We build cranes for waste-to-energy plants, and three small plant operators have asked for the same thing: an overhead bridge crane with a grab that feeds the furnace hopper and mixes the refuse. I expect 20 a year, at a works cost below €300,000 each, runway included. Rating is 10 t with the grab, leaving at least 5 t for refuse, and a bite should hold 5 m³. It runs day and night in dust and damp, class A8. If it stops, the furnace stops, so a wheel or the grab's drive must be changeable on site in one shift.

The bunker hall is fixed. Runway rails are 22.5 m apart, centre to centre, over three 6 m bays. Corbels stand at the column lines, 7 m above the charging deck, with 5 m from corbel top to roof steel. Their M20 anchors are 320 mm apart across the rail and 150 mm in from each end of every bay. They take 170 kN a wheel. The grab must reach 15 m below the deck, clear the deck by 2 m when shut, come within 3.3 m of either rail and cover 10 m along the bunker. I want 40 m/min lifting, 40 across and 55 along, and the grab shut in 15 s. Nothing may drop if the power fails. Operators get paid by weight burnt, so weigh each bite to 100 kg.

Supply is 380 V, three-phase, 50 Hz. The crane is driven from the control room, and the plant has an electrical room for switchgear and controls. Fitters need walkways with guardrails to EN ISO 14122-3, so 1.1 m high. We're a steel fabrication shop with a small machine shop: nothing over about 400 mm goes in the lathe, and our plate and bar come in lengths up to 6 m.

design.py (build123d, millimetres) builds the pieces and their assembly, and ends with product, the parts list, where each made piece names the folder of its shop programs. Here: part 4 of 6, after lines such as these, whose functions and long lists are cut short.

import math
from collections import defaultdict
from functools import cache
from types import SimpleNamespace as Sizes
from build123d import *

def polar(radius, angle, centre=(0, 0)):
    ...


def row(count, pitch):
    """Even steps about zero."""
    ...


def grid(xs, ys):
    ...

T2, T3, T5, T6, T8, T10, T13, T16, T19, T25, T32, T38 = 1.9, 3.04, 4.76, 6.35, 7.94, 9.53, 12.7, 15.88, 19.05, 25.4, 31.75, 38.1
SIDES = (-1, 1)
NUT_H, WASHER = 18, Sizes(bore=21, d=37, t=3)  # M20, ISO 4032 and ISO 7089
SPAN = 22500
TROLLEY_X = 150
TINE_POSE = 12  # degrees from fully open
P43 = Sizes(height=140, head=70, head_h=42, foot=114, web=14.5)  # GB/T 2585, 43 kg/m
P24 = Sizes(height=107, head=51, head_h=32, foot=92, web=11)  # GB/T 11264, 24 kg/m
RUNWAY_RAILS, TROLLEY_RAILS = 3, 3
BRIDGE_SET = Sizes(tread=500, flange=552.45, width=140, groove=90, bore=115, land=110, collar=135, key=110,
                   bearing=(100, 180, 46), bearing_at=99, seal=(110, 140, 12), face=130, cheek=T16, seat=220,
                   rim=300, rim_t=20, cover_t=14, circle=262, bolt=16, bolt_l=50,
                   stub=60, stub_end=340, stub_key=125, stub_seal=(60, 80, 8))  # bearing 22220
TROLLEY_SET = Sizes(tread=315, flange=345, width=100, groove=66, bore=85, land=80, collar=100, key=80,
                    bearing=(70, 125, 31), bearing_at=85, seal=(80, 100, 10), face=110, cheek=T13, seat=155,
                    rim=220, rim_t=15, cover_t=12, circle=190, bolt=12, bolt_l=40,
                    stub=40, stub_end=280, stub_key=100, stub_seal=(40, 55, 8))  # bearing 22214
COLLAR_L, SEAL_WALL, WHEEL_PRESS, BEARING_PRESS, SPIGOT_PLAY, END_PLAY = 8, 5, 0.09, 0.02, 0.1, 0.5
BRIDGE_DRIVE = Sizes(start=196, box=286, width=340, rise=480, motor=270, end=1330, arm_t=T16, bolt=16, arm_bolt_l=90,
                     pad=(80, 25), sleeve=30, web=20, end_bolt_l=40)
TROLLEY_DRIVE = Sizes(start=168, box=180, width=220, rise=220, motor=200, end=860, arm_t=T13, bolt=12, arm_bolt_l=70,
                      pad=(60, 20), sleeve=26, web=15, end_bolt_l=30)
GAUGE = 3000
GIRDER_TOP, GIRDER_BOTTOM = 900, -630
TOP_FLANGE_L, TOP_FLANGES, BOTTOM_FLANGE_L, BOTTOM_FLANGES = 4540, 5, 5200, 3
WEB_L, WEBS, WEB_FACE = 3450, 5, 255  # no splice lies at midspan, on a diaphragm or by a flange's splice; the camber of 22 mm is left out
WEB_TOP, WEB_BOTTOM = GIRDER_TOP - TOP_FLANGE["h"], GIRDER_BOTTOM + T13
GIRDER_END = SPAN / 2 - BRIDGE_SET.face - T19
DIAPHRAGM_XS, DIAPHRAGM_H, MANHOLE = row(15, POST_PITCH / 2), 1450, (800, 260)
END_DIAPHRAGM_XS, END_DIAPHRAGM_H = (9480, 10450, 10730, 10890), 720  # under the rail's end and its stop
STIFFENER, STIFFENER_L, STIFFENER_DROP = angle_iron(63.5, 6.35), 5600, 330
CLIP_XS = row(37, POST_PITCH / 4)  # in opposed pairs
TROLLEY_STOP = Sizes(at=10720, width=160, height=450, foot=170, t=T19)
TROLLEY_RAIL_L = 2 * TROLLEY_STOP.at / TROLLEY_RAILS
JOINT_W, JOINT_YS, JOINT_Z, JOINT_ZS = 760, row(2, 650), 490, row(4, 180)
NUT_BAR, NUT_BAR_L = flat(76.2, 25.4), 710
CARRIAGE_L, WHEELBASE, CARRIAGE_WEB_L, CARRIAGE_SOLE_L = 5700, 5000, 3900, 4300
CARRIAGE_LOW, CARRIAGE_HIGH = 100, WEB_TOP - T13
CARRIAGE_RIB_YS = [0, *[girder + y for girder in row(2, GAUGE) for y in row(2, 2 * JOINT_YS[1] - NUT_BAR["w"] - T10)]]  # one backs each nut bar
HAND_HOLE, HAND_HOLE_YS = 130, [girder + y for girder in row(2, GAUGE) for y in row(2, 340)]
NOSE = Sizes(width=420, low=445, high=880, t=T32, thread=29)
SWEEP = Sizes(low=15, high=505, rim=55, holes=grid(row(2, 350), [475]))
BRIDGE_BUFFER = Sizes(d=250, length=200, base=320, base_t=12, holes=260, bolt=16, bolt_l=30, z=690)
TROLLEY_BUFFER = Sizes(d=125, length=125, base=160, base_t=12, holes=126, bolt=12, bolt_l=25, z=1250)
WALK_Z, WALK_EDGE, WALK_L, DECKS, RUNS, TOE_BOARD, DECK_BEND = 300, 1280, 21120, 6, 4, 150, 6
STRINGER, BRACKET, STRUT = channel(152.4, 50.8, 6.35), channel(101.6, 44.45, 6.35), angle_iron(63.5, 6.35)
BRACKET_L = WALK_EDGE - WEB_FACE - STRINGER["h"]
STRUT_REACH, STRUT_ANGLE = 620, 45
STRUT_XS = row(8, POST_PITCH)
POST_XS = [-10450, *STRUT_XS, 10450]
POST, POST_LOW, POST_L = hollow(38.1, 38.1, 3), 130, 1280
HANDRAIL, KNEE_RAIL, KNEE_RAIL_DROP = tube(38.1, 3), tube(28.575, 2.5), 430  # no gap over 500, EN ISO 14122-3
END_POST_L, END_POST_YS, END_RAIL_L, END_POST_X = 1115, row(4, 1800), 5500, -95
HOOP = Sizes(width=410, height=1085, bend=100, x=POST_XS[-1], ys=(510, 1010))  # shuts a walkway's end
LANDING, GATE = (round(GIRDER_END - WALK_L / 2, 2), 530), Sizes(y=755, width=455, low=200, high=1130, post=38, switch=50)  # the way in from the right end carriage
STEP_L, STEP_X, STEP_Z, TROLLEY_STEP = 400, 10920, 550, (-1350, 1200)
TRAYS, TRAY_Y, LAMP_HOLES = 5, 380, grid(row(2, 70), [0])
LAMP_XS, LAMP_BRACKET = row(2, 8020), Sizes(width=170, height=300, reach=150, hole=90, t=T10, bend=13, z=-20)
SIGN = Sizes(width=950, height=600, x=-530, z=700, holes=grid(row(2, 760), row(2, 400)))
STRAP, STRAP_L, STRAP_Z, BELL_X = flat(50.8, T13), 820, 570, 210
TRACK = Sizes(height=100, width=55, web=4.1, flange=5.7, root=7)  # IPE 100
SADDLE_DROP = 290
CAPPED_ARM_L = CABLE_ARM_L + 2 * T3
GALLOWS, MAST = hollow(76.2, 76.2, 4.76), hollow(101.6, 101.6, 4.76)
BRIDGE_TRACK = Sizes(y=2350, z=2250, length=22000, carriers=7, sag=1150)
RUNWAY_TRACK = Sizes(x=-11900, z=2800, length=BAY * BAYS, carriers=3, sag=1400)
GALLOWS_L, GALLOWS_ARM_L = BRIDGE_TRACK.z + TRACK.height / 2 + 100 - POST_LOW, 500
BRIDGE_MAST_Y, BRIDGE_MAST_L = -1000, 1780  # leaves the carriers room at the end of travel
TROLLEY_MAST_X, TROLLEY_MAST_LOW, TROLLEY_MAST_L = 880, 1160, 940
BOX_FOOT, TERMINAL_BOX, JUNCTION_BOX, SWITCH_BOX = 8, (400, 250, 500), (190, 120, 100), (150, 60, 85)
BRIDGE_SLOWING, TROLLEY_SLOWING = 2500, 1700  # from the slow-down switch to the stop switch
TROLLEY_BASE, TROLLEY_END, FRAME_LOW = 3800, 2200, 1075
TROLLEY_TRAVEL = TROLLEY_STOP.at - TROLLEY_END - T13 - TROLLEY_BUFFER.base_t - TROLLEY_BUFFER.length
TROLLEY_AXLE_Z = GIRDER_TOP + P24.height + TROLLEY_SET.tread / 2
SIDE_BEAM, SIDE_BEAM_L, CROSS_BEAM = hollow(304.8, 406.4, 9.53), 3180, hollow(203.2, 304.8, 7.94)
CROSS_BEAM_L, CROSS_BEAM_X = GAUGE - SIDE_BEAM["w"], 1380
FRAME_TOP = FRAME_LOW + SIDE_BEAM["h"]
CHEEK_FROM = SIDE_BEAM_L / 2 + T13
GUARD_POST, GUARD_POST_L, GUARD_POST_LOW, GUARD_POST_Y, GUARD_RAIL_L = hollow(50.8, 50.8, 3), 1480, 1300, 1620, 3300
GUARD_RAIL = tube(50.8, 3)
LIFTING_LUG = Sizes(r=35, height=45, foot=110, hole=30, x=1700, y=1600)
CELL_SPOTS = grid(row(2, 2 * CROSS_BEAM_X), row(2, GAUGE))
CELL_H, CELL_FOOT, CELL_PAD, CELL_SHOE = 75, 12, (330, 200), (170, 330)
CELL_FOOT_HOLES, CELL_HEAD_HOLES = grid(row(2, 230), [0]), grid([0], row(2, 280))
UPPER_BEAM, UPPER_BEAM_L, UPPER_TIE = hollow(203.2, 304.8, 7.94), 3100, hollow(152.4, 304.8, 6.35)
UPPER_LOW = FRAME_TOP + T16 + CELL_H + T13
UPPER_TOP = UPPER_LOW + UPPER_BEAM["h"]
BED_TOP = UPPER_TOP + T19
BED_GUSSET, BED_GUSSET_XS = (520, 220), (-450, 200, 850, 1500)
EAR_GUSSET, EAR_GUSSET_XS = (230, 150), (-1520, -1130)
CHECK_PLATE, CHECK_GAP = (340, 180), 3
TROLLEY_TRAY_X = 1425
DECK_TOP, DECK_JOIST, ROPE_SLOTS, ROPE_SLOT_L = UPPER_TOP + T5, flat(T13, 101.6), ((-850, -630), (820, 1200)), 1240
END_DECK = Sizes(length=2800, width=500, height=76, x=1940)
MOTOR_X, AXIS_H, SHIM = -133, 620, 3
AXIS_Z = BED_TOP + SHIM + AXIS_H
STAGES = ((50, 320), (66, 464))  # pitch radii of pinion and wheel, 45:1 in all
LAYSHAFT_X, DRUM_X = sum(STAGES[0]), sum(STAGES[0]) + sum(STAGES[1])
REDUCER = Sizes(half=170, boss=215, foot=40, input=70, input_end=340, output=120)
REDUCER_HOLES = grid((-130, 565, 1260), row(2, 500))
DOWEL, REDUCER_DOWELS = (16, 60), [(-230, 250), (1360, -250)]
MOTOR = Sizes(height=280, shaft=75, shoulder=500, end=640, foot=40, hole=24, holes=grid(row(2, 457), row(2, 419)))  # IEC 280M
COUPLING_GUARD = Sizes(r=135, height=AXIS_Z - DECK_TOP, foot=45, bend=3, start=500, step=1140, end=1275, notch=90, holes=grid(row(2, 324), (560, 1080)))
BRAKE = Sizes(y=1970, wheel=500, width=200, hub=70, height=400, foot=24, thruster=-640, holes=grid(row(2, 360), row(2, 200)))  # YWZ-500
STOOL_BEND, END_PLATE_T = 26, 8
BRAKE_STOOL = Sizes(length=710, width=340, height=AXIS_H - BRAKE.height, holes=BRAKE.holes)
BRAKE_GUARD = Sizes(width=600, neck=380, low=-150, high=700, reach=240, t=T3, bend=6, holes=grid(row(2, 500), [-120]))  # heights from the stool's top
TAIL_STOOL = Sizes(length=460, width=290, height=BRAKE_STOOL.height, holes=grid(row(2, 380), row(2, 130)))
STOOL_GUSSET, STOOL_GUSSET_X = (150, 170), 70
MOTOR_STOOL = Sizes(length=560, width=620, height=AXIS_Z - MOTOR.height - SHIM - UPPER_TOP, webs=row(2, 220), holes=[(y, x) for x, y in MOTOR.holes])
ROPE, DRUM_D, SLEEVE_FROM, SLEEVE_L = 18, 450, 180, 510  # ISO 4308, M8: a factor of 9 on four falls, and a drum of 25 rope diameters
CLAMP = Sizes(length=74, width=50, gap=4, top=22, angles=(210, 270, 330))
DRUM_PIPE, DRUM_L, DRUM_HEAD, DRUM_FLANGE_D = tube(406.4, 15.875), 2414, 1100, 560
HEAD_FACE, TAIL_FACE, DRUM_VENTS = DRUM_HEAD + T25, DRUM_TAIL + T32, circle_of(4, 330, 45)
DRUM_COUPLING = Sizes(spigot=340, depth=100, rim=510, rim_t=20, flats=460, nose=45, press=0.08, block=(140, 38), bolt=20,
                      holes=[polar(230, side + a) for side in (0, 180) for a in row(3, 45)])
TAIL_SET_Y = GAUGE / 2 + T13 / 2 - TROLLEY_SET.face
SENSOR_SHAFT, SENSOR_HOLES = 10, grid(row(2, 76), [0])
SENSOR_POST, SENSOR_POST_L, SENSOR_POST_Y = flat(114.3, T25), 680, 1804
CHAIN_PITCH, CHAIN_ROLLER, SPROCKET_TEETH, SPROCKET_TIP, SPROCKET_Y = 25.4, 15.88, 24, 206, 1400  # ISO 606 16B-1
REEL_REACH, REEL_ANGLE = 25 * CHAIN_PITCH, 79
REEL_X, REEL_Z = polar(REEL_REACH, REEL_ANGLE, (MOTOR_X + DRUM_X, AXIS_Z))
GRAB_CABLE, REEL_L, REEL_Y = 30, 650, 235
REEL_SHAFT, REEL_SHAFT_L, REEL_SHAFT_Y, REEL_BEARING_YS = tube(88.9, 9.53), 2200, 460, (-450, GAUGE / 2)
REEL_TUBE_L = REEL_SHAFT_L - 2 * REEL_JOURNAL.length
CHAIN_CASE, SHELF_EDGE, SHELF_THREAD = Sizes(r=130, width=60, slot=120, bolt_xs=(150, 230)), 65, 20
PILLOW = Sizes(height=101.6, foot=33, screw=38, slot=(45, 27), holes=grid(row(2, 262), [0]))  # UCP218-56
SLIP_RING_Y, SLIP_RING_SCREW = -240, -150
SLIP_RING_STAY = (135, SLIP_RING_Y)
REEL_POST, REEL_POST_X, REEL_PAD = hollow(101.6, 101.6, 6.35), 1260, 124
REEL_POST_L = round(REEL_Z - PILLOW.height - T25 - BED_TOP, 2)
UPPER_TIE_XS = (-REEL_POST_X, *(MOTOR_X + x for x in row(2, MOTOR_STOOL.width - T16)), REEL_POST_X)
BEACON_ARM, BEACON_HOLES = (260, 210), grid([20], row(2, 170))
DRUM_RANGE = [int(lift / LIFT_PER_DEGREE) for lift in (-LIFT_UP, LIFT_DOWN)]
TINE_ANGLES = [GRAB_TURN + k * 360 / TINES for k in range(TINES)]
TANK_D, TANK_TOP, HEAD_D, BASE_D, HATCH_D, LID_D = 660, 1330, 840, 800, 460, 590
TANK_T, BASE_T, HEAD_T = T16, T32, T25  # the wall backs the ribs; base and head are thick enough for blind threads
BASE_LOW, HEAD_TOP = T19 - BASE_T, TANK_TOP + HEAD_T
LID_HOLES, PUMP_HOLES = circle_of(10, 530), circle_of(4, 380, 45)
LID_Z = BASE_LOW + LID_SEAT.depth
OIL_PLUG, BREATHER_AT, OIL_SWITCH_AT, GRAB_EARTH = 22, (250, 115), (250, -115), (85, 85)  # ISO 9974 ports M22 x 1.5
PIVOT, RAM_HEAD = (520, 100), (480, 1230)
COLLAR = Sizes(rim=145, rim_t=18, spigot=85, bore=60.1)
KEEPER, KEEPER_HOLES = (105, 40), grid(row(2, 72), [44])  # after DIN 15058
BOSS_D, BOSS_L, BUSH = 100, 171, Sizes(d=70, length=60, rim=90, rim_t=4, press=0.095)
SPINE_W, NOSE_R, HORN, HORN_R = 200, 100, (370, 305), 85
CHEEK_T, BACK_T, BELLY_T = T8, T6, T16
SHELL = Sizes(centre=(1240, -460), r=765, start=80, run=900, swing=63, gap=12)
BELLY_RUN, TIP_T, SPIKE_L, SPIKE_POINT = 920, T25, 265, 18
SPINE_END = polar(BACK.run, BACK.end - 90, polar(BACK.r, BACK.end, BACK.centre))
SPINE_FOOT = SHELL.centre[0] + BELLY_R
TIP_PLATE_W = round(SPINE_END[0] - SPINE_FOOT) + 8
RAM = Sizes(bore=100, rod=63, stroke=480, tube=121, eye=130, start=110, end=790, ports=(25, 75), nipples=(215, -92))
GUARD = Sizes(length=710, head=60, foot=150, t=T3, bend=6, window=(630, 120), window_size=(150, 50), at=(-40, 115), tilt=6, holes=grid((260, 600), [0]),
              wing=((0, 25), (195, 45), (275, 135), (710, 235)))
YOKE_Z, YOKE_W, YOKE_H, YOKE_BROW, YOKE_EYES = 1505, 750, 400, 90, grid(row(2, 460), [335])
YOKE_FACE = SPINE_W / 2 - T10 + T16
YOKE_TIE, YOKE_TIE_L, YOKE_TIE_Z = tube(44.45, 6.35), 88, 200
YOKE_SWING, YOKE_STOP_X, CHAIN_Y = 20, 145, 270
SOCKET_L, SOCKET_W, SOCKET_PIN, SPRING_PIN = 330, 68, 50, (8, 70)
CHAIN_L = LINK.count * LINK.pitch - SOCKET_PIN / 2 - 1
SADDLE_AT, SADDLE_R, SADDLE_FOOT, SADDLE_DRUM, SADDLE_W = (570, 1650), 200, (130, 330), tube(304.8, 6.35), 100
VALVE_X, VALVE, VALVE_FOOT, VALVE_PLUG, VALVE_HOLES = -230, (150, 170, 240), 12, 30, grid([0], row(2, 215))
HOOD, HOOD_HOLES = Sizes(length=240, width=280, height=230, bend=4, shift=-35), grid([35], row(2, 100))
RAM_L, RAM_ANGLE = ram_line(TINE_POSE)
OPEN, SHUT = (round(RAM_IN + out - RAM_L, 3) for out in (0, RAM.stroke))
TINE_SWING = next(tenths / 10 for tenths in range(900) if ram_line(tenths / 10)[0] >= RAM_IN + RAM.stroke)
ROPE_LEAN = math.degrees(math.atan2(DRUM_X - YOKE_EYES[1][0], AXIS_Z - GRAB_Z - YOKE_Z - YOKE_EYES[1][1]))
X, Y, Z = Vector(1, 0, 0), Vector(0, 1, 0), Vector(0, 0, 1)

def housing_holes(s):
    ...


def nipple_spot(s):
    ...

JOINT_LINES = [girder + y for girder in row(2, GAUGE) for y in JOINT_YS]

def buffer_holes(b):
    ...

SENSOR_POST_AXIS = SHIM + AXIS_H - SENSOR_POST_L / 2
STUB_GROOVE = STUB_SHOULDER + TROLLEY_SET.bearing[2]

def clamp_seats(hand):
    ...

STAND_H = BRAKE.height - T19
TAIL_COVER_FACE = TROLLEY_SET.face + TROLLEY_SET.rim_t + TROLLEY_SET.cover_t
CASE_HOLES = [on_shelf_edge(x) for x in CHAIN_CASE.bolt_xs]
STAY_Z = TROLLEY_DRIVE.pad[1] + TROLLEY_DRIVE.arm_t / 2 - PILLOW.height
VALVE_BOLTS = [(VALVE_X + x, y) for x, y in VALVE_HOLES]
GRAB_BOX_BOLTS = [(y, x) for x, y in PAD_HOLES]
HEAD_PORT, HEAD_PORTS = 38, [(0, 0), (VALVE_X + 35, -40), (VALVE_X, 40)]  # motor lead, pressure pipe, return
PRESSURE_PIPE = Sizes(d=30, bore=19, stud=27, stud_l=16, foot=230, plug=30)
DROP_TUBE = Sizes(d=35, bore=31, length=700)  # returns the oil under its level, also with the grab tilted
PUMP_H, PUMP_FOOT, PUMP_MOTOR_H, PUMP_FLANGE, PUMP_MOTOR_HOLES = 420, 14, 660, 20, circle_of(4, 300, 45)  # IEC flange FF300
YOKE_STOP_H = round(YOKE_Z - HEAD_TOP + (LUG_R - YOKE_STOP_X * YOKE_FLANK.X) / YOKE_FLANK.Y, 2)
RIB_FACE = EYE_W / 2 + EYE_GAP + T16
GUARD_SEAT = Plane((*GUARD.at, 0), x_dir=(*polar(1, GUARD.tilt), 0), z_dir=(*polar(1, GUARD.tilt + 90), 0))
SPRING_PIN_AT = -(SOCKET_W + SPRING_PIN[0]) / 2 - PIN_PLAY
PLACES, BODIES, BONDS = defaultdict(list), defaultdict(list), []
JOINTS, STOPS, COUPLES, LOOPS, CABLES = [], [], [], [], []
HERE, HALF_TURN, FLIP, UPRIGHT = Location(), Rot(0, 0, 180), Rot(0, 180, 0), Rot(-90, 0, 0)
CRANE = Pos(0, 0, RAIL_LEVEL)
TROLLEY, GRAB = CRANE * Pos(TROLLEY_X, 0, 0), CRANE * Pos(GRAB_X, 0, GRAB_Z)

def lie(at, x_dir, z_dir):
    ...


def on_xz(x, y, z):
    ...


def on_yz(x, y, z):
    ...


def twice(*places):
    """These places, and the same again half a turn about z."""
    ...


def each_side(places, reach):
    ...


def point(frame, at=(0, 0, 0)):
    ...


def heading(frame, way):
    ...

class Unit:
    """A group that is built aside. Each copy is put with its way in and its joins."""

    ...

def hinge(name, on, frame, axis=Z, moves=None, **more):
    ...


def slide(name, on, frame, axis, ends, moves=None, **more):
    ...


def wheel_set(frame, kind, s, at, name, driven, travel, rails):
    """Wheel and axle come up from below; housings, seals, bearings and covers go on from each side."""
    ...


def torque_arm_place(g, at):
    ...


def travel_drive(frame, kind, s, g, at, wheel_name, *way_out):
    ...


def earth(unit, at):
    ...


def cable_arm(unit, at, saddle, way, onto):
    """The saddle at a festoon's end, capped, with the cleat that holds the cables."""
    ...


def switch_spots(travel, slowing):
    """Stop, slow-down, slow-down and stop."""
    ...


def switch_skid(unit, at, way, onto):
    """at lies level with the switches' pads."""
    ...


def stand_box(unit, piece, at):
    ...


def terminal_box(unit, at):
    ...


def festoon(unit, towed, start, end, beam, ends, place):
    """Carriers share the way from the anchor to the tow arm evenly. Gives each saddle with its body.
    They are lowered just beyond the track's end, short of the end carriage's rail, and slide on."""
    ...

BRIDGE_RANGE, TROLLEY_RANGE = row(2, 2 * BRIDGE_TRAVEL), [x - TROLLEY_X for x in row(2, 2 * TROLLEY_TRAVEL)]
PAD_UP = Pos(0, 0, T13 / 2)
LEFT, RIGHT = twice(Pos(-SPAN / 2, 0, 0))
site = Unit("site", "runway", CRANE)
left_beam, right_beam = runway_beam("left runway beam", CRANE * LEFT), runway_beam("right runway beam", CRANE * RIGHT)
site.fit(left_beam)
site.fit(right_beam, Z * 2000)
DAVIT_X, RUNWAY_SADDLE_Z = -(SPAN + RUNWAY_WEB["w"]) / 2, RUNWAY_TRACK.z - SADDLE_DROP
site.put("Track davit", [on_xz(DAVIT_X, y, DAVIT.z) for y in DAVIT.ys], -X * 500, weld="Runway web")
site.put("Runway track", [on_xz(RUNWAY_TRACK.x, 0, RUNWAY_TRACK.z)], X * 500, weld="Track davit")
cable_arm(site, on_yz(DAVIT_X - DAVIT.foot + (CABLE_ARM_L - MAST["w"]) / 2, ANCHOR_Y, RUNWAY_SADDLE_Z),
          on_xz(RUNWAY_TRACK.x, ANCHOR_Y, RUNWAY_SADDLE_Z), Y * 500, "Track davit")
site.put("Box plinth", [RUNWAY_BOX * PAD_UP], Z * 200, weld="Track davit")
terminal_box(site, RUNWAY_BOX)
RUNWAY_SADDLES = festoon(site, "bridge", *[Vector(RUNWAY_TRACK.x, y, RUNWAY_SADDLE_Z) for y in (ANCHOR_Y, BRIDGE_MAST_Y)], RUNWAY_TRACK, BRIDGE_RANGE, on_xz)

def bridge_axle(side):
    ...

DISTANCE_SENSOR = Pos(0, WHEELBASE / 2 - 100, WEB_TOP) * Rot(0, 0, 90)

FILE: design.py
def end_carriage(hand, frame, driven_end):
    """x points inboard."""
    car, s = Unit(f"{hand} end carriage", "bridge", CRANE * frame), BRIDGE_SET
    car.put("Carriage top", [on_xz(0, 0, CARRIAGE_HIGH + T13 / 2)])
    car.put("Carriage rib", [on_xz(0, y, (CARRIAGE_LOW + CARRIAGE_HIGH) / 2) for y in CARRIAGE_RIB_YS], -Z * 100, weld="Carriage top")
    car.put("Carriage inner web", [on_yz(s.face - T10 / 2, 0, 0)], X * 100, weld="Carriage top, Carriage rib")
    car.put("Nut bar", [Pos(s.face - T10 - NUT_BAR["h"] / 2, y, JOINT_Z) * Rot(0, 0, 90) for y in JOINT_LINES], -X * 300, weld="Carriage inner web, Carriage rib")
    car.put("Carriage outer web", [on_yz(T10 / 2 - s.face, 0, 0)], -X * 100, weld="Carriage top, Carriage rib")
    car.put("Carriage cheek", twice(*[on_yz(side * (s.face - s.cheek / 2), 0, 0) for side in SIDES]), -Z * 800, weld="Carriage top, Carriage inner web, Carriage outer web")
    car.put("Carriage sole", [on_xz(0, 0, CARRIAGE_LOW - T13 / 2)], -Z * 100, weld="Carriage cheek, Carriage inner web, Carriage outer web")
    car.put("Carriage nose", twice(on_xz(0, -(CARRIAGE_L + NOSE.t) / 2, 0)), Z * 100, own=True, weld="Carriage cheek")
    car.put("End post", [Pos(END_POST_X, y, WEB_TOP + END_POST_L / 2) for y in END_POST_YS], Z * 100, weld="Carriage top")
    rails = [on_xz(END_POST_X - (POST["w"] + HANDRAIL["d"]) / 2, 0, WEB_TOP + share * END_POST_L - 30) for share in (0.34, 0.67, 1)]
    car.put("End handrail", rails, -X * 200, weld="End post")
    car.put("Handrail plug", each_side(rails, END_RAIL_L / 2), Z * 400, own=True, press="End handrail")
    car.put("Bridge torque arm", [torque_arm_place(BRIDGE_DRIVE, bridge_axle(driven_end))], X * 100, weld="Carriage cheek")
    if hand == "left":
        car.put("Bridge mast", [Pos(0, BRIDGE_MAST_Y, WEB_TOP + BRIDGE_MAST_L / 2)], Z * 1200, weld="Carriage top")
        cable_arm(car, on_yz(-(MAST["w"] + CAPPED_ARM_L) / 2, BRIDGE_MAST_Y, RUNWAY_SADDLE_Z),
                  on_xz(RUNWAY_TRACK.x + SPAN / 2, BRIDGE_MAST_Y, RUNWAY_SADDLE_Z), -X * 200, "Bridge mast")
        switch_skid(car, on_yz(s.face + T6 / 2, 0, -P43.height), X * 200, "Carriage inner web")
        car.put("Mounting pad", [DISTANCE_SENSOR * PAD_UP], X * 400, weld="Carriage top")
        stand_box(car, "Distance sensor", DISTANCE_SENSOR)
    for side in SIDES:
        wheel_set(car, "Bridge", s, bridge_axle(side), f"{hand} {'drive' if side == driven_end else 'idler'} wheel", side == driven_end, Y, "Runway rail")
    fit_buffers(car, "Bridge buffer", BRIDGE_BUFFER, twice(on_xz(0, -CARRIAGE_L / 2 - NOSE.t, BRIDGE_BUFFER.z)))
    for sweep_at in twice(on_xz(0, -(CARRIAGE_L + T10) / 2 - NOSE.t, 0)):
        car.put("Rail sweep", [sweep_at], Z * 300, own=True)
        car.bolt(12, 25, sweep_at * Pos(0, 0, T10 / 2), SWEEP.holes)
    return car


def fit_buffers(unit, piece, b, places):
    unit.put(piece, places, Z * 100, own=True)
    for at in places:
        unit.bolt(b.bolt, b.bolt_l, at * Pos(0, 0, b.base_t), buffer_holes(b))


HANDRAIL_Z = POST_LOW + POST_L - 25
BRIDGE_SADDLE_Z = BRIDGE_TRACK.z - SADDLE_DROP
BRIDGE_BOX = Pos(-9700, 420, WALK_Z)
GIRDER_SWITCHES = [Pos(x, (SIDE_BEAM["w"] + T6) / 2, GIRDER_TOP) for x in switch_spots(TROLLEY_TRAVEL, TROLLEY_SLOWING)]


def walkway_ends(unit, right):
    """Hoops shut both ends, but for a gate at the right one; a landing and a step lead to it from the end carriage. Gives the gland of the gate's switch."""
    middle, gate, name = right * (WALK_L + LANDING[0]) / 2, Pos(right * HOOP.x, GATE.y, WALK_Z) * Rot(0, 0, -90), f"{unit.name} gate"
    unit.put("Landing", [Pos(middle, WEB_FACE + LANDING[1] / 2, WALK_Z - T10 / 2)], Y * 1200, weld="Haunch web, Girder end plate, Walkway deck")
    unit.put("Step", [lie((right * STEP_X, WEB_FACE + STEP_L / 2, STEP_Z), X, Y)], Y * 1200, weld="Haunch web")
    across = [on_yz(side * HOOP.x, y, WALK_Z) for side in SIDES for y in HOOP.ys if side != right or y > GATE.y]
    unit.put("End hoop", [*across, on_xz(middle, GATE.y, WALK_Z)], Z * 1200, weld="Walkway deck, Landing")
    unit.put_whole([("Gate post", gate), ("Gate leaf", gate, name)], Z * 1200, weld="Walkway deck")
    hinge(name, "bridge", unit.frame * gate * Pos(0, 0, GATE.low), Z * -right, range=[0, 90], holds_by="hand")
    return (unit.frame * gate * Pos(GATE.switch, -right * 20, 60)).position


def girder(name, frame, post, post_section, post_length):
    """y points to its walkway."""
    box, runs, soffit = Unit(name, "bridge", CRANE * frame), row(RUNS, WALK_L / RUNS), WALK_Z - T5
    box.put("Top flange", [on_yz(x, 0, (GIRDER_TOP + WEB_TOP) / 2) for x in row(TOP_FLANGES, TOP_FLANGE_L)], Z * 100, weld="Top flange")
    box.put("Diaphragm", [on_yz(x, 0, WEB_TOP) for x in DIAPHRAGM_XS], -Z * 100, weld="Top flange")
    box.put("End diaphragm", twice(*[on_yz(x, 0, WEB_TOP) for x in END_DIAPHRAGM_XS]), -Z * 1500, weld="Top flange")
    for side in (HERE, HALF_TURN):
        web = Unit(f"{name} web {len(box.copies)}", "bridge", box.frame * side)
        web.put("Girder web", [on_xz(x, T8 / 2 - WEB_FACE, (WEB_TOP + WEB_BOTTOM) / 2) for x in row(WEBS, WEB_L)], Y * 100, weld="Girder web")
        web.put("Haunch web", [on_xz(0, T8 / 2 - WEB_FACE, 0) * end for end in (HERE, FLIP)], Y * 100, weld="Girder web")
        web.put("Web stiffener", [on_yz(x, T8 - WEB_FACE, WEB_TOP - STIFFENER_DROP) for x in row(3, STIFFENER_L)], Y * 100, weld="Girder web, Haunch web, Web stiffener")
        BONDS.append((web.named("Girder web, Haunch web"), box.named("Top flange, Diaphragm, End diaphragm"), "weld"))
        box.fit(web, Vector(heading(side, -Y * 200)))
    sole = Unit(f"{name} bottom flange", "bridge", box.frame)
    sole.put("Bottom flange", [on_yz(x, 0, GIRDER_BOTTOM + T13 / 2) for x in row(BOTTOM_FLANGES, BOTTOM_FLANGE_L)], -Z * 100, weld="Bottom flange")
    sole.put("Haunch flange", twice(on_xz(0, 0, 0)), Z * 100, weld="Bottom flange")
    BONDS.append((sole.copies, box.named("Girder web, Haunch web"), "weld"))
    box.fit(sole, -Z * 900)
    box.put("Girder end plate", twice(on_yz(GIRDER_END + T19 / 2, 0, 0)), Z * 300, own=True, weld="Haunch web, Haunch flange, Top flange")
    stop = TROLLEY_STOP
    box.put("Trolley stop", twice(on_yz(stop.at + stop.t / 2, 0, GIRDER_TOP + stop.height / 2)), Z * 100, weld="Top flange")
    box.put("Trolley stop gusset", twice(on_xz(stop.at + stop.t, 0, GIRDER_TOP)), Z * 500, weld="Top flange, Trolley stop")
    box.put("Trolley rail", [on_yz(x, 0, GIRDER_TOP) for x in row(TROLLEY_RAILS, TROLLEY_RAIL_L)], Z * 500, weld="Trolley rail, Trolley stop")
    box.put("Rail clip", twice(*[on_yz(x, P24.foot / 2, GIRDER_TOP) for x in CLIP_XS]), X * 300, own=True, weld="Top flange")
    box.put("Walkway bracket", [lie((x - BRACKET["h"] / 2, WEB_FACE + BRACKET_L / 2, soffit - BRACKET["w"] / 2), Z, Y) for x in POST_XS], Y * 200, weld="Girder web, Haunch web")
    box.put("Walkway strut", [lie((x - BRACKET["h"] / 2, WEB_FACE + STRUT_REACH / 2, soffit - BRACKET["w"] - STRUT_REACH / 2), Z - Y, Z + Y) for x in STRUT_XS], Y * 1100, weld="Girder web, Haunch web, Walkway bracket")
    box.put("Walkway stringer", [lie((x, WALK_EDGE, soffit - STRINGER["w"] / 2), Z, X) for x in runs], Y * 100, weld="Walkway bracket, Walkway stringer")
    box.put("Walkway deck", [Pos(x, WEB_FACE, soffit) for x in row(DECKS, WALK_L / DECKS)], Y * 1100, weld="Girder web, Haunch web, Walkway bracket, Walkway stringer, Walkway deck")
    box.put(post, [Pos(x, WALK_EDGE + post_section["h"] / 2, POST_LOW + post_length / 2) for x in POST_XS], Y * 100, weld="Walkway stringer, Walkway deck")
    for piece, section, z in (("Handrail", HANDRAIL, HANDRAIL_Z), ("Knee rail", KNEE_RAIL, HANDRAIL_Z - KNEE_RAIL_DROP)):
        box.put(piece, [on_yz(x, WALK_EDGE - section["d"] / 2, z) for x in runs], -Y * 200, weld=f"{post}, {piece}")
        box.put(f"{piece} plug", each_side([on_yz(0, WALK_EDGE - section["d"] / 2, z)], WALK_L / 2), Z * 900, own=True, press=piece)
    return box


FAR, NEAR = twice(Pos(0, GAUGE / 2, 0))
near = girder("near girder", NEAR, "Handrail post", POST, POST_L)
STRAP_XS = [-SIGN.x - x for x, _ in SIGN.holes[::2]] + [-BELL_X]
near.put("Cable tray", [on_yz(x, TRAY_Y, WALK_Z) for x in row(TRAYS, WALK_L / TRAYS)], Z * 1200, weld="Walkway deck, Cable tray")
NEAR_GATE = walkway_ends(near, -1)
near.put("Sign strap", [Pos(x, WALK_EDGE + STRAP["h"] / 2, STRAP_Z) for x in STRAP_XS], Y * 100, weld="Walkway stringer, Knee rail")
near.put("Lamp bracket", [Pos(x, WALK_EDGE, LAMP_BRACKET.z) for x in LAMP_XS], Y * 100, weld="Walkway stringer")
near.put("Mounting pad", [at * PAD_UP for at in GIRDER_SWITCHES], Z * 600, weld="Top flange")
for at in GIRDER_SWITCHES:
    stand_box(near, "Limit switch", at)
for x in LAMP_XS:
    at = Pos(x, WALK_EDGE + LAMP_BRACKET.hole, LAMP_BRACKET.z)
    near.put_whole([("Lamp gear", at), ("Lamp reflector", at)], -Z * 700)
    near.bolt(12, 25, at * Pos(0, 0, LAMP_BRACKET.t), LAMP_HOLES)
sign, bell = (lie((-x, WALK_EDGE + STRAP["h"], SIGN.z), -X, Y) for x in (SIGN.x, BELL_X))
near.put("Capacity plate", [sign * Pos(0, 0, T2 / 2)], Y * 400)
near.bolt(8, 12, sign * Pos(0, 0, T2), SIGN.holes)
near.put("Warning bell", [bell], Y * 400)
near.bolt(8, 20, bell * Pos(0, 0, BOX_FOOT), [(0, y) for _, y in SIGN.holes[:2]])

far = girder("far girder", FAR, "Festoon post", GALLOWS, GALLOWS_L)
FAR_GATE = walkway_ends(far, 1)
far.put("Festoon arm", [on_xz(x, WALK_EDGE - GALLOWS_ARM_L / 2, BRIDGE_TRACK.z + (TRACK.height + GALLOWS["h"]) / 2) for x in POST_XS], Z * 200, weld="Festoon post")
far.put("Bridge track", [on_yz(0, BRIDGE_TRACK.y - GAUGE / 2, BRIDGE_TRACK.z)], -Y * 1500, weld="Festoon arm")
cable_arm(far, on_xz(POST_XS[0], WALK_EDGE - CAPPED_ARM_L / 2, BRIDGE_SADDLE_Z),
          on_yz(POST_XS[0], BRIDGE_TRACK.y - GAUGE / 2, BRIDGE_SADDLE_Z), -Y * 1800, "Festoon post")
far.put("Box plinth", [BRIDGE_BOX * PAD_UP], Z * 2500, weld="Walkway deck")
terminal_box(far, BRIDGE_BOX)

bridge = Unit("bridge", "bridge", CRANE)
bridge.fit(near)
CARRIAGES = (("left", LEFT, -1), ("right", RIGHT, 1))
for hand, frame, driven_end in CARRIAGES:
    bridge.fit(end_carriage(hand, frame, driven_end), X * driven_end * 600)
bridge.fit(far, Z * 3400)
for hand, frame, driven_end in CARRIAGES:
    for z in JOINT_ZS:
        bridge.bolt(24, 55, frame * on_yz(BRIDGE_SET.face + T19, 0, JOINT_Z), grid(JOINT_LINES, [z]))
    travel_drive(bridge, "Bridge", BRIDGE_SET, BRIDGE_DRIVE, frame * bridge_axle(driven_end), f"{hand} drive wheel", Y * 240, Z * 800, Y * 2300)
BRIDGE_SADDLES = festoon(bridge, "trolley", *[Vector(x, BRIDGE_TRACK.y, BRIDGE_SADDLE_Z) for x in (POST_XS[0], TROLLEY_X + TROLLEY_MAST_X)], BRIDGE_TRACK, TROLLEY_RANGE, on_yz)
site.fit(bridge, Z * 40, X * 400, Z * 4000)


# ---------------------------------------------------------------- trolley
def trolley_axle(x, side):
    """z points inboard from the near (-1) or the far side."""
    return lie((x, side * GAUGE / 2, TROLLEY_AXLE_Z), X * side, Y * -side)


trolley = Unit("trolley", "trolley", TROLLEY)
BEAM_YS = row(2, GAUGE)
trolley.put("Side beam", [on_yz(0, BEAM_YS[0], (FRAME_LOW + FRAME_TOP) / 2)])
trolley.put("Cross beam", twice(on_xz(CROSS_BEAM_X, 0, (FRAME_LOW + FRAME_TOP) / 2)), Y * 100, weld="Side beam")
trolley.put("Side beam", [on_yz(0, BEAM_YS[1], (FRAME_LOW + FRAME_TOP) / 2)], Y * 100, weld="Cross beam")
trolley.put("Beam bulkhead", twice(*[on_yz(CHEEK_FROM - T13 / 2, y, (FRAME_LOW + FRAME_TOP) / 2) for y in BEAM_YS]), Z * 100, own=True, weld="Side beam")
trolley.put("Trolley cheek", twice(*[on_xz(0, y + side * (TROLLEY_SET.face - T13 / 2), 0) for y in BEAM_YS for side in SIDES]), X * 100, own=True, weld="Beam bulkhead")
trolley.put("Cheek top", twice(*[Pos((CHEEK_FROM + TROLLEY_END) / 2, y, FRAME_TOP - T13 / 2) for y in BEAM_YS]), Z * 100, weld="Beam bulkhead, Trolley cheek")
trolley.put("Trolley nose", twice(*[on_yz(TROLLEY_END + T13 / 2, y, TROLLEY_BUFFER.z) for y in BEAM_YS]), Z * 100, own=True, weld="Cheek top, Trolley cheek")
trolley.put("Lifting lug", [on_xz(x, y, FRAME_TOP + LIFTING_LUG.height) for x, y in grid(row(2, 2 * LIFTING_LUG.x), row(2, 2 * LIFTING_LUG.y))], Z * 100, weld="Cheek top")
trolley.put("End deck", twice(Pos(END_DECK.x, 0, FRAME_TOP + END_DECK.height) * Rot(0, 0, 90)), Z * 100, weld="Cheek top")
trolley.put("Guard post", twice(*[Pos(TROLLEY_END + T13 + GUARD_POST["w"] / 2, side * GUARD_POST_Y, GUARD_POST_LOW + GUARD_POST_L / 2) for side in SIDES]), X * 100, own=True, weld="Trolley nose")
GUARD_RAILS = twice(*[on_xz(TROLLEY_END + T13 - GUARD_RAIL["d"] / 2, 0, GUARD_POST_LOW + share * GUARD_POST_L - 25) for share in (0.45, 0.72, 1)])
trolley.put("Guard rail", GUARD_RAILS, -X * 100, own=True, weld="Guard post")
trolley.put("Guard rail plug", each_side(GUARD_RAILS, GUARD_RAIL_L / 2), Z * 100, own=True, press="Guard rail")
trolley.put("Cell pad", [Pos(x, y, FRAME_TOP + T16 / 2) for x, y in CELL_SPOTS], Z * 100, weld="Side beam")
trolley.put("Check plate", twice(on_xz(0, (GAUGE + UPPER_BEAM["w"] + T19) / 2 + CHECK_GAP, FRAME_TOP + CHECK_PLATE[1] / 2)), Z * 100, weld="Side beam")
switch_skid(trolley, on_xz(0, -(GAUGE + SIDE_BEAM["w"] + T6) / 2, GIRDER_TOP), -Y * 100, "Side beam")
trolley.put("Step", [lie((TROLLEY_STEP[0], (GAUGE + SIDE_BEAM["w"] + BRACKET["w"]) / 2, TROLLEY_STEP[1]), -Y, X)], Y * 100, weld="Side beam")
MAST_Y = (GAUGE + SIDE_BEAM["w"] + MAST["h"]) / 2
trolley.put("Trolley mast", [Pos(TROLLEY_MAST_X, MAST_Y, TROLLEY_MAST_LOW + TROLLEY_MAST_L / 2)], Y * 100, weld="Side beam")
cable_arm(trolley, on_xz(TROLLEY_MAST_X, MAST_Y + (MAST["h"] + CAPPED_ARM_L) / 2, BRIDGE_SADDLE_Z),
          on_yz(TROLLEY_MAST_X, BRIDGE_TRACK.y, BRIDGE_SADDLE_Z), Y * 100, "Trolley mast")
trolley.put("Trolley torque arm", [torque_arm_place(TROLLEY_DRIVE, trolley_axle(-TROLLEY_BASE / 2, side)) for side in SIDES], X * 100, own=True, weld="Trolley cheek")
for side, hand in zip(SIDES, ("near", "far")):
    for x, role in zip(row(2, TROLLEY_BASE), ("drive", "idler")):
        wheel_set(trolley, "Trolley", TROLLEY_SET, trolley_axle(x, side), f"{hand} {role} wheel", role == "drive", X, "Trolley rail")
    travel_drive(trolley, "Trolley", TROLLEY_SET, TROLLEY_DRIVE, trolley_axle(-TROLLEY_BASE / 2, side), f"{hand} drive wheel", -Y * 700)
fit_buffers(trolley, "Trolley buffer", TROLLEY_BUFFER, twice(*[on_yz(TROLLEY_END + T13, y, TROLLEY_BUFFER.z) for y in BEAM_YS]))
trolley.put("Load cell", [Pos(x, y, FRAME_TOP + T16) for x, y in CELL_SPOTS], Z * 200)
trolley.bolt(12, 25, Pos(0, 0, FRAME_TOP + T16 + CELL_FOOT), [(x + u, y + v) for x, y in CELL_SPOTS for u, v in CELL_FOOT_HOLES])

HOIST = Pos(MOTOR_X, 0, AXIS_Z)
HOIST_HALVES = (("right", 0), ("left", 180))  # the right drum's reducer stands on the near bed
TAIL_SEAT, BRAKE_SEAT, MOTOR_SEAT = Pos(DRUM_X, GAUGE / 2, -BRAKE.height - SHIM), Pos(0, -BRAKE.y, -BRAKE.height - SHIM), HOIST * Pos(0, 0, -MOTOR.height - SHIM)
TROLLEY_BOX, WEIGHING_BOX = Pos(1325, 1705, BED_TOP), Pos(1370, -2070, BED_TOP)
BEACON = HOIST * HALF_TURN * TAIL_SEAT * Pos((TAIL_STOOL.length + BEACON_ARM[0]) / 2, 0, 0)
upper = Unit("upper frame", "trolley", TROLLEY)
upper.put("Upper beam", [on_yz(0, BEAM_YS[0], (UPPER_LOW + UPPER_TOP) / 2)])
upper.put("Upper tie", [on_xz(x, 0, (UPPER_LOW + UPPER_TOP) / 2) for x in UPPER_TIE_XS], Y * 100, weld="Upper beam")
upper.put("Upper beam", [on_yz(0, BEAM_YS[1], (UPPER_LOW + UPPER_TOP) / 2)], Y * 100, weld="Upper tie")
upper.put("Cell shoe", [Pos(x, y, UPPER_LOW - T13 / 2) for x, y in CELL_SPOTS], -Z * 100, weld="Upper beam")
for piece, at in zip(("Near bed", "Far bed"), twice(Pos(0, 0, UPPER_TOP + T19 / 2))):
    upper.put(piece, [at], Z * 100, weld="Upper beam, Upper tie")
upper.put("Bed gusset", twice(*[lie((x, -(GAUGE + UPPER_BEAM["w"]) / 2, UPPER_TOP), -Y, X) for x in BED_GUSSET_XS]), -Z * 300, weld="Upper beam, Near bed, Far bed")
upper.put("Ear gusset", twice(*[lie((x, -(GAUGE + UPPER_BEAM["w"]) / 2, UPPER_TOP), -Y, X) for x in EAR_GUSSET_XS]), X * 600, own=True, weld="Upper beam, Near bed, Far bed")
upper.put("Stool web", [on_xz(MOTOR_X, y, UPPER_TOP) for y in MOTOR_STOOL.webs], Z * 200, weld="Upper tie")
upper.put("Motor stool", [MOTOR_SEAT * Rot(0, 0, 90)], Z * 400, weld="Upper tie, Stool web")
upper.put("Tail stool", [HOIST * at for at in twice(TAIL_SEAT)], Z * 400, weld="Near bed, Far bed")
upper.put("Stool gusset", [HOIST * HALF_TURN * TAIL_SEAT * on_yz(STOOL_GUSSET_X, TAIL_STOOL.width / 2, -TAIL_STOOL.height)], Z * 400, weld="Tail stool, Near bed")
upper.put("Beacon arm", [BEACON * Pos(0, 0, -T13 / 2)], Z * 200, weld="Tail stool")
upper.put("Reel post pad", [Pos(REEL_POST_X, REEL_BEARING_YS[0], UPPER_TOP + T19 / 2)], Z * 400, weld="Upper tie")
upper.put("Deck joist", [on_xz(left - DECK_JOIST["w"], 0, UPPER_TOP - DECK_JOIST["h"] / 2) for left, _ in ROPE_SLOTS], -Z * 400, weld="Upper beam, Near bed, Far bed")
for piece in ("Left deck", "Right deck"):
    upper.put(piece, [Pos(0, 0, UPPER_TOP + T5 / 2)], Z * 500, weld="Upper tie, Deck joist, Near bed, Far bed, Left deck")
upper.put("Trolley tray", [on_xz(TROLLEY_TRAY_X, 0, BED_TOP - STRINGER["wall"])], Z * 100, weld="Near bed, Far bed")
upper.put("Reel post", [Pos(REEL_POST_X, y, BED_TOP + REEL_POST_L / 2) for y in REEL_BEARING_YS], Z * 400, weld="Reel post pad, Far bed")
upper.put("Box plinth", [TROLLEY_BOX * PAD_UP], Z * 1200, weld="Far bed")
upper.put("Mounting pad", [WEIGHING_BOX * PAD_UP], Z * 1200, weld="Near bed")
trolley.fit(upper, Z * 1200)
trolley.bolt(12, 30, Pos(0, 0, UPPER_LOW), [(x + u, y + v) for x, y in CELL_SPOTS for u, v in CELL_HEAD_HOLES], clear=700)

trolley.shim(MOTOR_SEAT, MOTOR.holes)
trolley.put_whole([("Hoist stator", HOIST * on_xz(0, 0, 0)), ("Hoist rotor", HOIST * on_xz(0, 0, 0), "hoist motor")], Y * 1200)
trolley.through_bolt(90, MOTOR_SEAT * Pos(0, 0, -T16) * FLIP, MOTOR.holes, T16 + SHIM + MOTOR.foot, aside=-100, nut_aside=150, washer=True)
hinge("hoist motor", "trolley", TROLLEY * HOIST, Y)


def rope_drum(name, frame, wound, sprocket):
    """With its tail bearing; z points to its reducer. wound turns the sleeves so that the ropes of both drums run off on the right."""
    drum, s = Unit(name, name, frame), TROLLEY_SET
    sleeves = [(hand, word, wound * Pos(0, 0, hand * SLEEVE_FROM)) for hand, word in zip(SIDES, ("Left hand", "Right hand"))]
    drum.put("Drum barrel", [Pos(0, 0, DRUM_HEAD - DRUM_L / 2)])
    for hand, word, sleeve in sleeves:
        drum.put(f"{word} drum sleeve", [sleeve], Z * hand * 1200, own=True, weld="Drum barrel")
    drum.put("Drum head flange", [Pos(0, 0, HEAD_FACE - T25 / 2)], Z * 100, weld="Drum barrel")
    drum.put("Drive block", twice(Pos(0, (DRUM_COUPLING.flats + SPIGOT_PLAY + DRUM_COUPLING.block[1]) / 2, HEAD_FACE + T16 / 2)), Z * 100, weld="Drum head flange")
    drum.put("Drum tail flange", [FLIP * Pos(0, 0, TAIL_FACE - T32 / 2)], -Z * 100, weld="Drum barrel")
    drum.put("Drum stub", [FLIP * Pos(0, 0, TAIL_FACE)], -Z * 100, weld="Drum tail flange")
    if sprocket:
        drum.put("Sprocket", [Pos(0, 0, -SPROCKET_Y)], -Z * 200, weld="Drum stub")
    for hand, word, sleeve in sleeves:
        drum.put(f"{word} rope end", [sleeve], linked=f"{word} drum sleeve")
        drum.steps[-1]["in_place"] = "wound"
        for seat in clamp_seats(hand):
            drum.put("Rope clamp", [sleeve * seat.location], Z * 100, own=True)
            drum.bolt(16, 40, sleeve * seat.location * Pos(0, 0, CLAMP.top), [(0, 0)])
    stand = Unit(f"{name} stand", "trolley", frame * FLIP * Pos(0, 0, GAUGE / 2))
    stand.put("Stand foot", [Pos(0, -STAND_H - T19 / 2) * UPRIGHT])
    stand.put("Bearing stand", [HERE], Y * 100, weld="Stand foot")
    stand.put("Stand rib", [side * lie((0, -STAND_H, T13 / 2), Z, -X) for side in (HERE, FLIP)], X * 100, own=True, weld="Stand foot, Bearing stand")
    tail = Pos(0, 0, TAIL_SET_Y - GAUGE / 2)
    stand.put("Trolley housing", [tail], Z * 150)
    stand.put("Trolley axle seal", [tail * Pos(0, 0, s.bearing_at - 3 - s.seal[2])], Z * 100, press="Trolley housing")
    drum.fit(stand, -Z * 150)
    tail = FLIP * Pos(0, 0, TAIL_SET_Y)
    ring, face = tail * Pos(0, 0, s.bearing_at + s.bearing[2] / 2), tail * Pos(0, 0, TAIL_COVER_FACE)
    drum.put_whole([("Trolley bearing outer", ring, "trolley"), ("Trolley bearing inner", ring)], Z * 150, press="Drum stub")
    drum.put("Circlip", [FLIP * Pos(0, 0, TAIL_FACE + STUB_GROOVE)], -Z * 50)
    drum.put("Tail cover", [face * Pos(0, 0, -s.cover_t)], -Z * 100, body="trolley")
    drum.bolt(s.bolt, s.bolt_l, face, housing_holes(s), "trolley")
    drum.put("Grease nipple", [face * Pos(*nipple_spot(s))], -Z * 20, body="trolley")
    drum.put_whole([("Height limiter", face, "trolley"), ("Limiter shaft", face)], Z * 120)
    drum.bolt(8, 20, face * Pos(0, 0, BOX_FOOT), SENSOR_HOLES, "trolley")
    return drum


for hand, turned in HOIST_HALVES:
    half = HOIST * Rot(0, 0, turned)
    line, keys = half * on_xz(0, 0, 0), Rot(0, 0, turned)
    case, brake, drum, layshaft = line * Pos(0, 0, GAUGE / 2), line * Pos(0, 0, BRAKE.y), f"{hand} drum", f"{hand} layshaft"
    foot = half * Pos(0, -GAUGE / 2, REDUCER.foot - AXIS_H)
    trolley.shim(foot * Pos(0, 0, -REDUCER.foot - SHIM), REDUCER_HOLES)
    trolley.put("Gear coupling", [line * keys], Vector(heading(line, Z * 150)), Z * 1200, body="hoist motor", press="Hoist rotor")
    _, *shafts = trolley.put_whole([("Reducer case", case), ("Reducer input", case * keys, "hoist motor"), ("Reducer layshaft", case * Pos(LAYSHAFT_X, 0), layshaft),
                                    ("Reducer output", case * Pos(DRUM_X, 0), drum)], Z * 130, Y * 1500, press="Gear coupling")
    trolley.through_bolt(90, foot, REDUCER_HOLES, REDUCER.foot + SHIM + T19)
    trolley.put("Dowel", [foot * Pos(at) for at in REDUCER_DOWELS], Z * 100, press="Reducer case, Near bed, Far bed")
    trolley.put("Drum coupling", [line * Pos(DRUM_X, 0, HEAD_FACE)], -Z * 150, Y * 1300, own=True, body=drum, press="Reducer output")
    hinge(layshaft, "trolley", TROLLEY * Pos(point(case, (LAYSHAFT_X, 0, 0))), Y)
    hinge(drum, "trolley", TROLLEY * Pos(point(line, (DRUM_X, 0, 0))), Y, **({"range": DRUM_RANGE} if hand == "right" else {}))
    for fast, slow, (pinion, gear), pair in zip(("hoist motor", layshaft), (layshaft, drum), STAGES, (shafts[:2], shafts[1:])):
        if hand == "right":
            COUPLES.append({"follows": fast, "drive": slow, "ratio": -gear / pinion, "between": pair, "unit": True})
        else:
            COUPLES.append({"follows": slow, "drive": fast, "ratio": -pinion / gear, "between": pair[::-1], "unit": True})
    # Stool and post are welded on once the reducer is lined up.
    trolley.put("Brake stool", [half * BRAKE_SEAT], -Y * 500, own=True, weld="Near bed, Far bed")
    trolley.put("Encoder post", [half * Pos(DRUM_X, -SENSOR_POST_Y, -SENSOR_POST_AXIS)], Z * 1300, weld="Near bed, Far bed")
    trolley.shim(half * BRAKE_SEAT, BRAKE.holes)
    trolley.put_whole([("Brake frame", brake), ("Brake thruster", brake * Pos(BRAKE.thruster, 70 - BRAKE.height) * UPRIGHT)], Z * 400)
    trolley.through_bolt(70, half * BRAKE_SEAT * Pos(0, 0, SHIM + BRAKE.foot), BRAKE.holes, BRAKE.foot + SHIM + T16, nut_aside=230)
    trolley.put("Brake wheel", [brake * keys], Z * 400, own=True, body="hoist motor", press="Reducer input")
    trolley.put("Shaft end plate", [brake * Pos(0, 0, BRAKE.hub + END_PLATE_T / 2)], Z * 300, own=True, body="hoist motor")
    trolley.bolt(16, 30, brake * Pos(0, 0, BRAKE.hub + END_PLATE_T), [(0, 0)], "hoist motor")
    trolley.put("Brake guard", [half * BRAKE_SEAT], -Y * 500, own=True)
    trolley.bolt(8, 12, half * BRAKE_SEAT * on_xz(0, -BRAKE_STOOL.width / 2 - BRAKE_GUARD.t, 0), BRAKE_GUARD.holes)
    face = line * Pos(DRUM_X, 0, SENSOR_POST_Y + T25 / 2)
    trolley.put_whole([("Drum encoder", face), ("Encoder shaft", face, drum)], Z * 500)
    trolley.bolt(8, 20, face * Pos(0, 0, BOX_FOOT), SENSOR_HOLES)
for hand, turned in HOIST_HALVES:
    half = HOIST * Rot(0, 0, turned)
    drum = rope_drum(f"{hand} drum", TROLLEY * half * on_xz(DRUM_X, 0, 0), Rot(0, turned, 0), hand == "right")
    trolley.shim(half * TAIL_SEAT, TAIL_STOOL.holes)
    trolley.fit(drum, Vector(heading(half, Y * (DRUM_COUPLING.depth + 25))), Z * 1300)
    trolley.bolt(DRUM_COUPLING.bolt, 45, half * on_xz(DRUM_X, -HEAD_FACE - DRUM_COUPLING.rim_t, 0), DRUM_COUPLING.holes, drum.body, aside=200)
    trolley.through_bolt(60, half * TAIL_SEAT * Pos(0, 0, SHIM + T19), TAIL_STOOL.holes, T19 + SHIM + T16, nut_aside=100)
for _, turned in HOIST_HALVES:
    at = Pos(MOTOR_X, 0, DECK_TOP) * Rot(0, 0, turned)
    trolley.put("Coupling guard", [at], Z * 1400)
    trolley.bolt(8, 12, at * Pos(0, 0, T2), COUPLING_GUARD.holes)
terminal_box(trolley, TROLLEY_BOX)

SHELF_TOP = REEL_Z - PILLOW.height
reel = Unit("cable drum", "cable drum", TROLLEY * Pos(REEL_X, 0, REEL_Z))
reel.put("Reel shaft", [on_xz(0, REEL_SHAFT_Y, 0)])
reel.put("Reel flange", [on_xz(0, REEL_Y + (REEL_L + T6) / 2, 0)], Y * 1100, weld="Reel shaft")
reel.put("Reel barrel", [on_xz(0, REEL_Y, 0)], -Y * 1200, weld="Reel flange")
reel.put("Reel flange", [on_xz(0, REEL_Y - (REEL_L + T6) / 2, 0)], -Y * 600, weld="Reel shaft, Reel barrel")
reel.put("Reel journal", each_side([on_xz(0, REEL_SHAFT_Y, 0)], REEL_TUBE_L / 2), Z * 100, own=True, weld="Reel shaft")
reel.put("Sprocket", [on_xz(0, SPROCKET_Y, 0)], Y * 200, weld="Reel journal")
for y, side in zip(REEL_BEARING_YS, SIDES):
    reel.put_whole([("Pillow block", on_xz(0, y, 0), "trolley"), ("Pillow ring", on_xz(0, y, 0))], Z * -side * 300)
slip_rings = on_xz(0, REEL_BEARING_YS[0] + SLIP_RING_Y, 0)
reel.put_whole([("Slip ring case", slip_rings, "trolley"), ("Slip ring rotor", slip_rings)], Z * 200)
reel.put("Reel shaft plug", [on_xz(0, REEL_SHAFT_Y + REEL_SHAFT_L / 2, 0) * FLIP], Y * 50, press="Reel journal")

stay = Pos(SLIP_RING_STAY[0], REEL_BEARING_YS[0] + SLIP_RING_Y, STAY_Z)
reel.put("Trolley arm buffer", each_side([stay], TROLLEY_DRIVE.arm_t / 2), Z * 30, own=True, body="trolley")
collars = [on_xz(0, y - PILLOW.screw, 0) for y in REEL_BEARING_YS] + [slip_rings * Pos(0, 0, SLIP_RING_SCREW)]
reel.put("Set screw", [Pos(at.position + Z * (REEL_SHAFT["d"] / 2 + 12)) for at in collars], Z * 300)
trolley.put("Reel shelf", [Pos(REEL_X, y, SHELF_TOP - T25 / 2) * Rot(roll, 0, 0) for y, roll in zip(REEL_BEARING_YS, (0, 180))], Z * 200, weld="Reel post")
trolley.fit(reel, Z * 400)
pillow_feet, pillow_holes = Pos(REEL_X, 0, SHELF_TOP + PILLOW.foot), [(x, y) for x, _ in PILLOW.holes for y in REEL_BEARING_YS]
trolley.put("Washer", [pillow_feet * Pos(at) for at in pillow_holes], Z * 60)
trolley.bolt(20, 60, pillow_feet * Pos(0, 0, WASHER.t), pillow_holes)
trolley.bolt(TROLLEY_DRIVE.bolt, TROLLEY_DRIVE.arm_bolt_l, Pos(REEL_X, 0, REEL_Z + STAY_Z + PILLOW.height) * stay, [(0, 0)])
trolley.put("Reel chain", [on_xz(MOTOR_X + DRUM_X, SPROCKET_Y, AXIS_Z) * Rot(0, 0, REEL_ANGLE)])
trolley.steps[-1]["in_place"] = "wound"
case_y = REEL_BEARING_YS[1] - SHELF_EDGE - T3 - CHAIN_CASE.width / 2
chain_line = on_xz(MOTOR_X + DRUM_X, case_y, AXIS_Z) * Rot(0, 0, REEL_ANGLE)
chain_guard = Unit("chain guard", "trolley", TROLLEY * chain_line)
chain_guard.put("Chain guard band", [HERE])
for piece, side in zip(("Chain guard back", "Chain guard front"), SIDES):
    chain_guard.put(piece, [Pos(0, 0, side * (CHAIN_CASE.width + T3) / 2)], Z * side * 50, weld="Chain guard band")
trolley.fit(chain_guard, Vector(heading(chain_line, X * 1000)))
trolley.bolt(8, 12, chain_line * Pos(0, 0, -CHAIN_CASE.width / 2), CASE_HOLES)
hinge("cable drum", "trolley", reel.frame, Y)
COUPLES.append({"follows": "cable drum", "drive": "right drum", "between": ["Sprocket-2", "Sprocket-1"], "belt": "Reel chain-1"})
stand_box(trolley, "Weighing box", WEIGHING_BOX)
trolley.put("Beacon", [BEACON * Pos(BEACON_HOLES[0][0], 0)], Z * 600)
trolley.bolt(8, 20, BEACON * Pos(0, 0, BOX_FOOT), BEACON_HOLES, clear=1000)
site.fit(trolley, Z * 30, -Y * 260, Z * 2500)

# ---------------------------------------------------------------- grab
TINE_PLANES = [Rot(0, 0, angle) * on_xz(0, 0, 0) for angle in TINE_ANGLES]


def pin_joint(unit, piece, at, face, body=None):
    """The pin goes in, and its keeper is bolted to the collar."""
    seat = at * Pos(0, 0, face + COLLAR.rim_t)
    unit.put(piece, [at], Z * (2 * (face + COLLAR.rim_t) + 4), own=True, body=body)
    unit.put("Keeper plate", [seat * Pos(0, 0, T10 / 2)], Y * 10, Z * 40, own=True, body=body)
    unit.bolt(10, 25, seat * Pos(0, 0, T10), KEEPER_HOLES, body)


def tine(name, frame):
    claw = Unit(name, name, frame)
    claw.put("Tine shell", [HERE])
    claw.put("Tine belly", [HERE], Vector(*polar(500, SHELL.start)), weld="Tine shell")
    for side in SIDES:
        claw.put("Tine cheek", [Pos(0, 0, side * (SPINE_W - CHEEK_T) / 2)], Z * side * 900, weld="Tine shell, Tine belly")
    claw.put("Tip plate", [Pos(SPINE_FOOT + TIP_PLATE_W / 2, SPINE_END[1] - TIP_T / 2) * UPRIGHT], X * 300, weld="Tine cheek, Tine shell")
    claw.put("Tine back", [HERE], (X + Y) * 300, weld="Tine cheek, Tip plate")
    claw.put("Tine spike", [Pos(SPINE_FOOT, SPINE_END[1] - TIP_T)], X * 300, weld="Tip plate, Tine shell")
    claw.put("Short collar", each_side([HERE], SPINE_W / 2), Z * 100, own=True, weld="Tine cheek")
    claw.put("Long collar", each_side([Pos(*HORN)], SPINE_W / 2), Z * 100, own=True, weld="Tine cheek")
    return claw


grab = Unit("grab", "grab", GRAB)
YOKE = on_xz(0, 0, YOKE_Z)
PIVOTS, RAM_HEADS = [plane * Pos(*PIVOT) for plane in TINE_PLANES], [plane * Pos(*RAM_HEAD) for plane in TINE_PLANES]
FORKS = each_side([YOKE], CHAIN_Y)
grab.put("Grab tank", [HERE])
grab.put("Tank base", [Pos(0, 0, BASE_LOW + BASE_T / 2)], -Z * 100, weld="Grab tank")
grab.put("Tank head", [Pos(0, 0, TANK_TOP + HEAD_T / 2)], Z * 100, weld="Grab tank")
for side in SIDES:
    grab.put("Tank rib", [at * Pos(0, 0, side * (RIB_FACE - T16 / 2)) for at in TINE_PLANES], X * 300, own=True, weld="Grab tank, Tank base, Tank head")
grab.put("Pivot boss", PIVOTS, Z * 160, own=True, weld="Tank rib")
grab.put("Lug collar", each_side([at * HALF_TURN for at in RAM_HEADS], RIB_FACE), Z * 30, own=True, weld="Tank rib")
grab.put("Head lug", each_side(FORKS, YOKE_FACE - T16 / 2), Z * 100, weld="Tank head")
grab.put("Yoke stop", [on_yz(x, y, HEAD_TOP + YOKE_STOP_H / 2) for x, y in grid(row(2, 2 * YOKE_STOP_X + T16), row(2, 2 * CHAIN_Y))], Z * 300, weld="Tank head, Head lug")
grab.put("Lug collar", each_side(FORKS, YOKE_FACE), Z * 30, own=True, weld="Head lug")
grab.put("Saddle cheek", [on_xz(SADDLE_AT[0], side * (SADDLE_W + T8) / 2, SADDLE_AT[1]) for side in SIDES], Z * 300, weld="Tank head")
grab.put("Saddle drum", [on_xz(SADDLE_AT[0], 0, SADDLE_AT[1])], Z * 400, weld="Saddle cheek")
grab.put("Pivot bush", each_side(PIVOTS, BOSS_L / 2), Z * 70, own=True, press="Pivot boss")
grab.put("Grease nipple", [at * on_xz(0, -BOSS_D / 2, 0) for at in PIVOTS], Z * 100, own=True)
power = Unit("power unit", "grab", GRAB * Pos(0, 0, LID_Z))
power.put("Tank lid", [Pos(0, 0, -T25 / 2)])
power.put("Lid ring", [HERE], Z * 50)
power.put("Drain plug", [Pos(0, 0, -T25) * FLIP], -Z * 50)
power.put("Grab pump", [HERE], Z * 100)
power.bolt(10, 25, Pos(0, 0, PUMP_FOOT), PUMP_HOLES)
power.put("Grab motor", [Pos(0, 0, PUMP_H)], Z * 100)
power.bolt(16, 40, Pos(0, 0, PUMP_H + PUMP_FLANGE), PUMP_MOTOR_HOLES)
power.put("Pressure pipe", [Pos(*HEAD_PORTS[1], PRESSURE_PIPE.foot)], Z * 900)
grab.fit(power, -Z * 1450)
grab.bolt(12, 40, Pos(0, 0, LID_Z - T25) * FLIP, LID_HOLES)
grab.put("Breather", [Pos(*BREATHER_AT, HEAD_TOP)], Z * 600)
grab.put("Oil switch", [Pos(*OIL_SWITCH_AT, HEAD_TOP)], Z * 900)
grab.put("Port ring", [Pos(*at, HEAD_TOP) * FLIP for at in HEAD_PORTS], Z * 600)
grab.put("Valve block", [Pos(VALVE_X, 0, HEAD_TOP)], Z * (DROP_TUBE.length + 600))
grab.bolt(12, 25, Pos(0, 0, HEAD_TOP + VALVE_FOOT), VALVE_BOLTS)
hood = Pos(VALVE_X + HOOD.shift, 0, HEAD_TOP + VALVE[2] + T3)
grab.put("Valve hood", [hood], Z * 600)
grab.bolt(8, 12, hood, HOOD_HOLES)
grab.put("Grab box", [Pos(0, 0, HEAD_TOP) * Rot(0, 0, 90)], Z * 600)
grab.bolt(8, 20, Pos(0, 0, HEAD_TOP + BOX_FOOT), GRAB_BOX_BOLTS)
earth(grab, Pos(*GRAB_EARTH, HEAD_TOP))
RAMS = [at * Rot(0, 0, RAM_ANGLE) for at in RAM_HEADS]
for k, (pivot, head, ram) in enumerate(zip(PIVOTS, RAM_HEADS, RAMS), 1):
    claw, rod = pivot * Rot(0, 0, -TINE_POSE), ram * Pos(RAM_L, 0)
    grab.put_whole([("Ram barrel", ram, f"barrel {k}"), ("Ram rod", rod, f"rod {k}")], Y * 600)
    pin_joint(grab, "Ram pin", head * HALF_TURN, RIB_FACE)
    grab.fit(tine(f"tine {k}", GRAB * claw), Vector(heading(pivot, X * 2500)))
    pin_joint(grab, "Tine pin", claw, SPINE_W / 2, f"tine {k}")
    pin_joint(grab, "Tine pin", claw * Pos(*HORN), SPINE_W / 2, f"tine {k}")
    hinge(f"tine {k}", "grab", GRAB * pivot, -Z, range=[-TINE_POSE, TINE_SWING - TINE_POSE])
    hinge(f"rod {k}", f"tine {k}", GRAB * rod)
    slide(f"ram {k}", f"rod {k}", GRAB * ram * Pos(RAM.end, 0), -X, (OPEN, SHUT), f"barrel {k}")
    STOPS += [{"joint": f"ram {k}", "at": end, "between": [f"Ram barrel-{k}", f"Ram rod-{k}"]} for end in (OPEN, SHUT)]
    LOOPS.append({"between": [f"barrel {k}", "grab"], "at": point(GRAB * head), "axis": heading(head, Z)})
    if k > 1:
        COUPLES.append({"follows": f"ram {k}", "drive": f"ram {k - 1}", "ratio": 1, "cable": True})
for k, ram in enumerate(RAMS, 1):
    grab.put("Ram guard", [ram * GUARD_SEAT.location], Z * 300, own=True, body=f"barrel {k}")
    grab.bolt(12, 25, ram * GUARD_SEAT.location * Pos(0, 0, GUARD.t), GUARD.holes, f"barrel {k}")

FALLS = []


def clevis_pin(unit, at, through):
    unit.put("Socket pin", [at], Z * 100, linked=f"Suspension chain, {through}")
    unit.put("Spring pin", [at * on_yz(0, 0, SPRING_PIN_AT)], Z * 100, own=True, press="Socket pin")


for end, name, fork in zip(SIDES, ("near yoke", "far yoke"), FORKS):
    yoke, boss = Unit(name, name, GRAB * on_xz(0, end * CHAIN_Y, YOKE_Z)), Rot(0, 0, -90)
    yoke.put("Pivot boss", [boss])
    yoke.put("Yoke plate", each_side([HERE], (SOCKET_W - T13) / 2), Z * 100, own=True, weld="Pivot boss")
    yoke.put("Yoke tie", [Pos(0, YOKE_TIE_Z)], Z * 150, weld="Yoke plate")
    yoke.put("Pivot bush", each_side([HERE], BOSS_L / 2), Z * 70, own=True, press="Pivot boss")
    yoke.put("Grease nipple", [boss * on_xz(0, -BOSS_D / 2, 0)], Z * 100, own=True)
    for eye, side in zip(YOKE_EYES, SIDES):
        fall = Pos(*eye) * Rot(0, 0, -side * ROPE_LEAN) * Pos(0, -SOCKET_PIN / 2)
        socket = fall * Pos(0, CHAIN_L)
        yoke.put("Suspension chain", [fall], Y * 150, own=True)
        clevis_pin(yoke, Pos(*eye), "Yoke plate")
        yoke.put_whole([("Wedge socket", socket), ("Rope grips", socket)], Y * 150)
        clevis_pin(yoke, socket, "Wedge socket")
        FALLS.append((side, end, name, (yoke.frame * socket * Pos(0, SOCKET_L)).position))
        STOPS.append({"joint": name, "at": -side * YOKE_SWING, "between": [yoke.named("Yoke plate")[0], grab.named("Yoke stop")[grid(SIDES, SIDES).index((side, end))]]})
    grab.fit(yoke, Z * 500)
    pin_joint(grab, "Yoke pin", fork, YOKE_FACE)
    hinge(name, "grab", yoke.frame, range=[-YOKE_SWING, YOKE_SWING], holds_by="load")
site.fit(grab, -Z * 500)
